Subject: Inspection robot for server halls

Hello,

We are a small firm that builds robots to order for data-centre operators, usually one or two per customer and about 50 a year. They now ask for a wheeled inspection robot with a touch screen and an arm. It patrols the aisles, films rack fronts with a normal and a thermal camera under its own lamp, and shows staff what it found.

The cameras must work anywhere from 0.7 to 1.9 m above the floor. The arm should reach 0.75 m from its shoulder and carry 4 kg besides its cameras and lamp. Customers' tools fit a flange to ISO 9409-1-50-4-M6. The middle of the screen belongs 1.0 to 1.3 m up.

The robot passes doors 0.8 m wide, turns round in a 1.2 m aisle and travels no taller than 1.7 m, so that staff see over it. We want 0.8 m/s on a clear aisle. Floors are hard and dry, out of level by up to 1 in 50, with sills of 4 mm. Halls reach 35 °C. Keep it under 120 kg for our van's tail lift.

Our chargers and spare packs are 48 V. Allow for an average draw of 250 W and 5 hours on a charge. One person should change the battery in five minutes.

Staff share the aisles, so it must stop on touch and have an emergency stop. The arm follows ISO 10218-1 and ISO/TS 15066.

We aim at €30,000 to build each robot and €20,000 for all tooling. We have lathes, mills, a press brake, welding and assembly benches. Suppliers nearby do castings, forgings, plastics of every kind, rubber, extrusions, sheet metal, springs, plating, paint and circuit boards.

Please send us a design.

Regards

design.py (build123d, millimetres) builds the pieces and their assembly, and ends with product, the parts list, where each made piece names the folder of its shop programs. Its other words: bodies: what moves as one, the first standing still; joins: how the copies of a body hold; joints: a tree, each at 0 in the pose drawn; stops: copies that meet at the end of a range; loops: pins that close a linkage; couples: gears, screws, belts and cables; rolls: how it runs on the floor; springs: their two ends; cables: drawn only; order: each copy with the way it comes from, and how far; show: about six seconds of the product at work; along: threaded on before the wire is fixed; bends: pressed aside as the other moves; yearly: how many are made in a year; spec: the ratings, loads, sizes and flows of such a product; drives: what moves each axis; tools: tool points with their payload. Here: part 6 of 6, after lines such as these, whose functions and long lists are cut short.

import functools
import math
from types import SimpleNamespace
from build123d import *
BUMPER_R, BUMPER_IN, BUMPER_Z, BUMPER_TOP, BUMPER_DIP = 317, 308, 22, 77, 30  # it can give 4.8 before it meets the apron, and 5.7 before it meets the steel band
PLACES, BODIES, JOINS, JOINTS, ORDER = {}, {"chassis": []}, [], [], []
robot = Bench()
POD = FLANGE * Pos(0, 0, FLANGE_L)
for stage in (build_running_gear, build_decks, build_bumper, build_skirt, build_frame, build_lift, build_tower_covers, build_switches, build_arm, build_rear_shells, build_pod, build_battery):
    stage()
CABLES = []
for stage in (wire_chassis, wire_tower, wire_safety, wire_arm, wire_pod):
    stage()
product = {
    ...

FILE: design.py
    "tools": [{"on": "Tool flange-1", "at": tuple(POD.position), "payload_kg": 4}],
    # Rails. 48 V: battery, 60 A and 90 A for 10 s (charged through the door's contacts) > red 10 mm2 > breaker, 63 A; a black 10 mm2
    # lead comes back from the fuse block's return bar. Switched, through two contactors in series, each on a red and a black 4 mm2 core:
    #   30 A fuse > wheel driver (hub motors, their encoders and brakes, one cable each);
    #   20 A fuse > lift driver (servo, encoder and brake in one cable; the screw's brake; two limit sensors);
    #   30 A fuse > arm controller > drag chain > base, shoulder and elbow drives on 2.5 mm2 cores > the elbow's 10 A fuse > wrist drives on 1 mm2.
    #     Each drive feeds its own motor and brake and reads its two encoder rings; the last one switches the lamp, through the tool socket.
    # Not switched: 5 A fuse > safety relay's contacts > contactor coils, and the wheel driver's logic and brakes;
    #   5 A fuse > the lift driver's logic and brakes, and the arm controller's logic and its 24 V 2 A core to the joint drives' logic and brakes;
    #   10 A fuse > J1 of the body's power module. From there
    #   J5, 48 V 3 A > router > PoE, through drag chain and conduit > pod socket > splitter, 12 V 1 A > Ethernet switch > camera and thermal imager;
    #   J6, 48 V 3 A > chassis power module: 12 V 1 A to the two lidars, 5 V 1 A to the chassis controller, its other sockets spare;
    #   J7, 48 V 3 A > computer, which feeds and reads display, head camera with its speakers, RFID reader, presence sensors and buttons;
    #   J3, 12 V 1.8 A > fan; J4, 24 V 0.3 A > safety relay.
    # Stopping. The stop button's two channels make the safety relay drop both contactors: all drives lose power, all brakes close. The relay
    # reads their mirror contacts before a reset, and the precharge relay fills the drives before the second contactor closes.
    # Protective stop: a safety edge, the safety pad or either lidar's near zone stops wheels, lift and arm, by a two-channel cable from the relay
    # to each of wheel driver, lift driver and arm controller. While arm or lift work, the near zone takes in the arm's whole sweep. With anyone in
    # the far zone the arm is held to 250 mm/s and 65 N (ISO/TS 15066) and the lift to 50 mm/s. The relay tells the chassis controller through
    # optocouplers which end was hit, and lets the wheels creep the other way, or the lift rise off the pad.
    # Each release button frees one axis's brakes from the unswitched supply while it is held, with the stop button down too; the axis's drive then
    # shorts the motor's phases, so that it sinks slowly and can be pushed by hand (ISO 10218-1, 5.13).
    # The chassis controller reads rim, range, dock and smoke sensors and commands the wheel driver by CAN. It runs at 1 m/s only forward, with
    # the far zone empty and the computer's lead telling the relay that the presence sensors see floor 1.9 m ahead. Otherwise the relay holds it to
    # 0.3 m/s forward and 0.2 m/s in reverse, from which it stops in 45 and 23 mm; the near zone then reaches 350 beyond the bumper, which is more than
    # that and a foot. With the near zone muted, as at the dock, it creeps at 0.03 m/s and stops in 1.8 of the 2.2 that the tripped bumper can still give.
    # While the wheels run opposite ways and the arm is still with its pod turned in, the near zone reaches 150 and the relay holds the bumper's rim to 0.2 m/s.
    "cables": CABLES,
    "order": ORDER,
    "show": [
        {"move": {"roll": 500}, "seconds": 1.5},
        {"move": {"lift": 700, "shoulder": -15, "wrist 1": -15}, "seconds": 3.5},
        {"move": {"shoulder": -30, "elbow": -35, "wrist 1": -65}, "seconds": 1},
        {"move": {"base": 45, "wrist 2": 50}, "seconds": 1},
        {"move": {"lift": 400, "base": 10, "wrist 2": 15, "wrist 3": 60, "conduit swivel": -40}, "seconds": 1.5},
        {"move": {"lift": 120, "base": 0, "shoulder": 0, "elbow": 0, "wrist 1": 0, "wrist 2": 0, "wrist 3": 0, "conduit swivel": 0}, "seconds": 2},
        {"move": {"lift": 0}, "seconds": 2.5},
    ],
    "spec": {
        "size": [2 * BUMPER_R, None, 1490],
        "grams": 90000,
        "volts": 48, "watts": 250, "run_hours": 5,
        "mates": [["Tool flange-1", "PCD 50"]],
    },
}
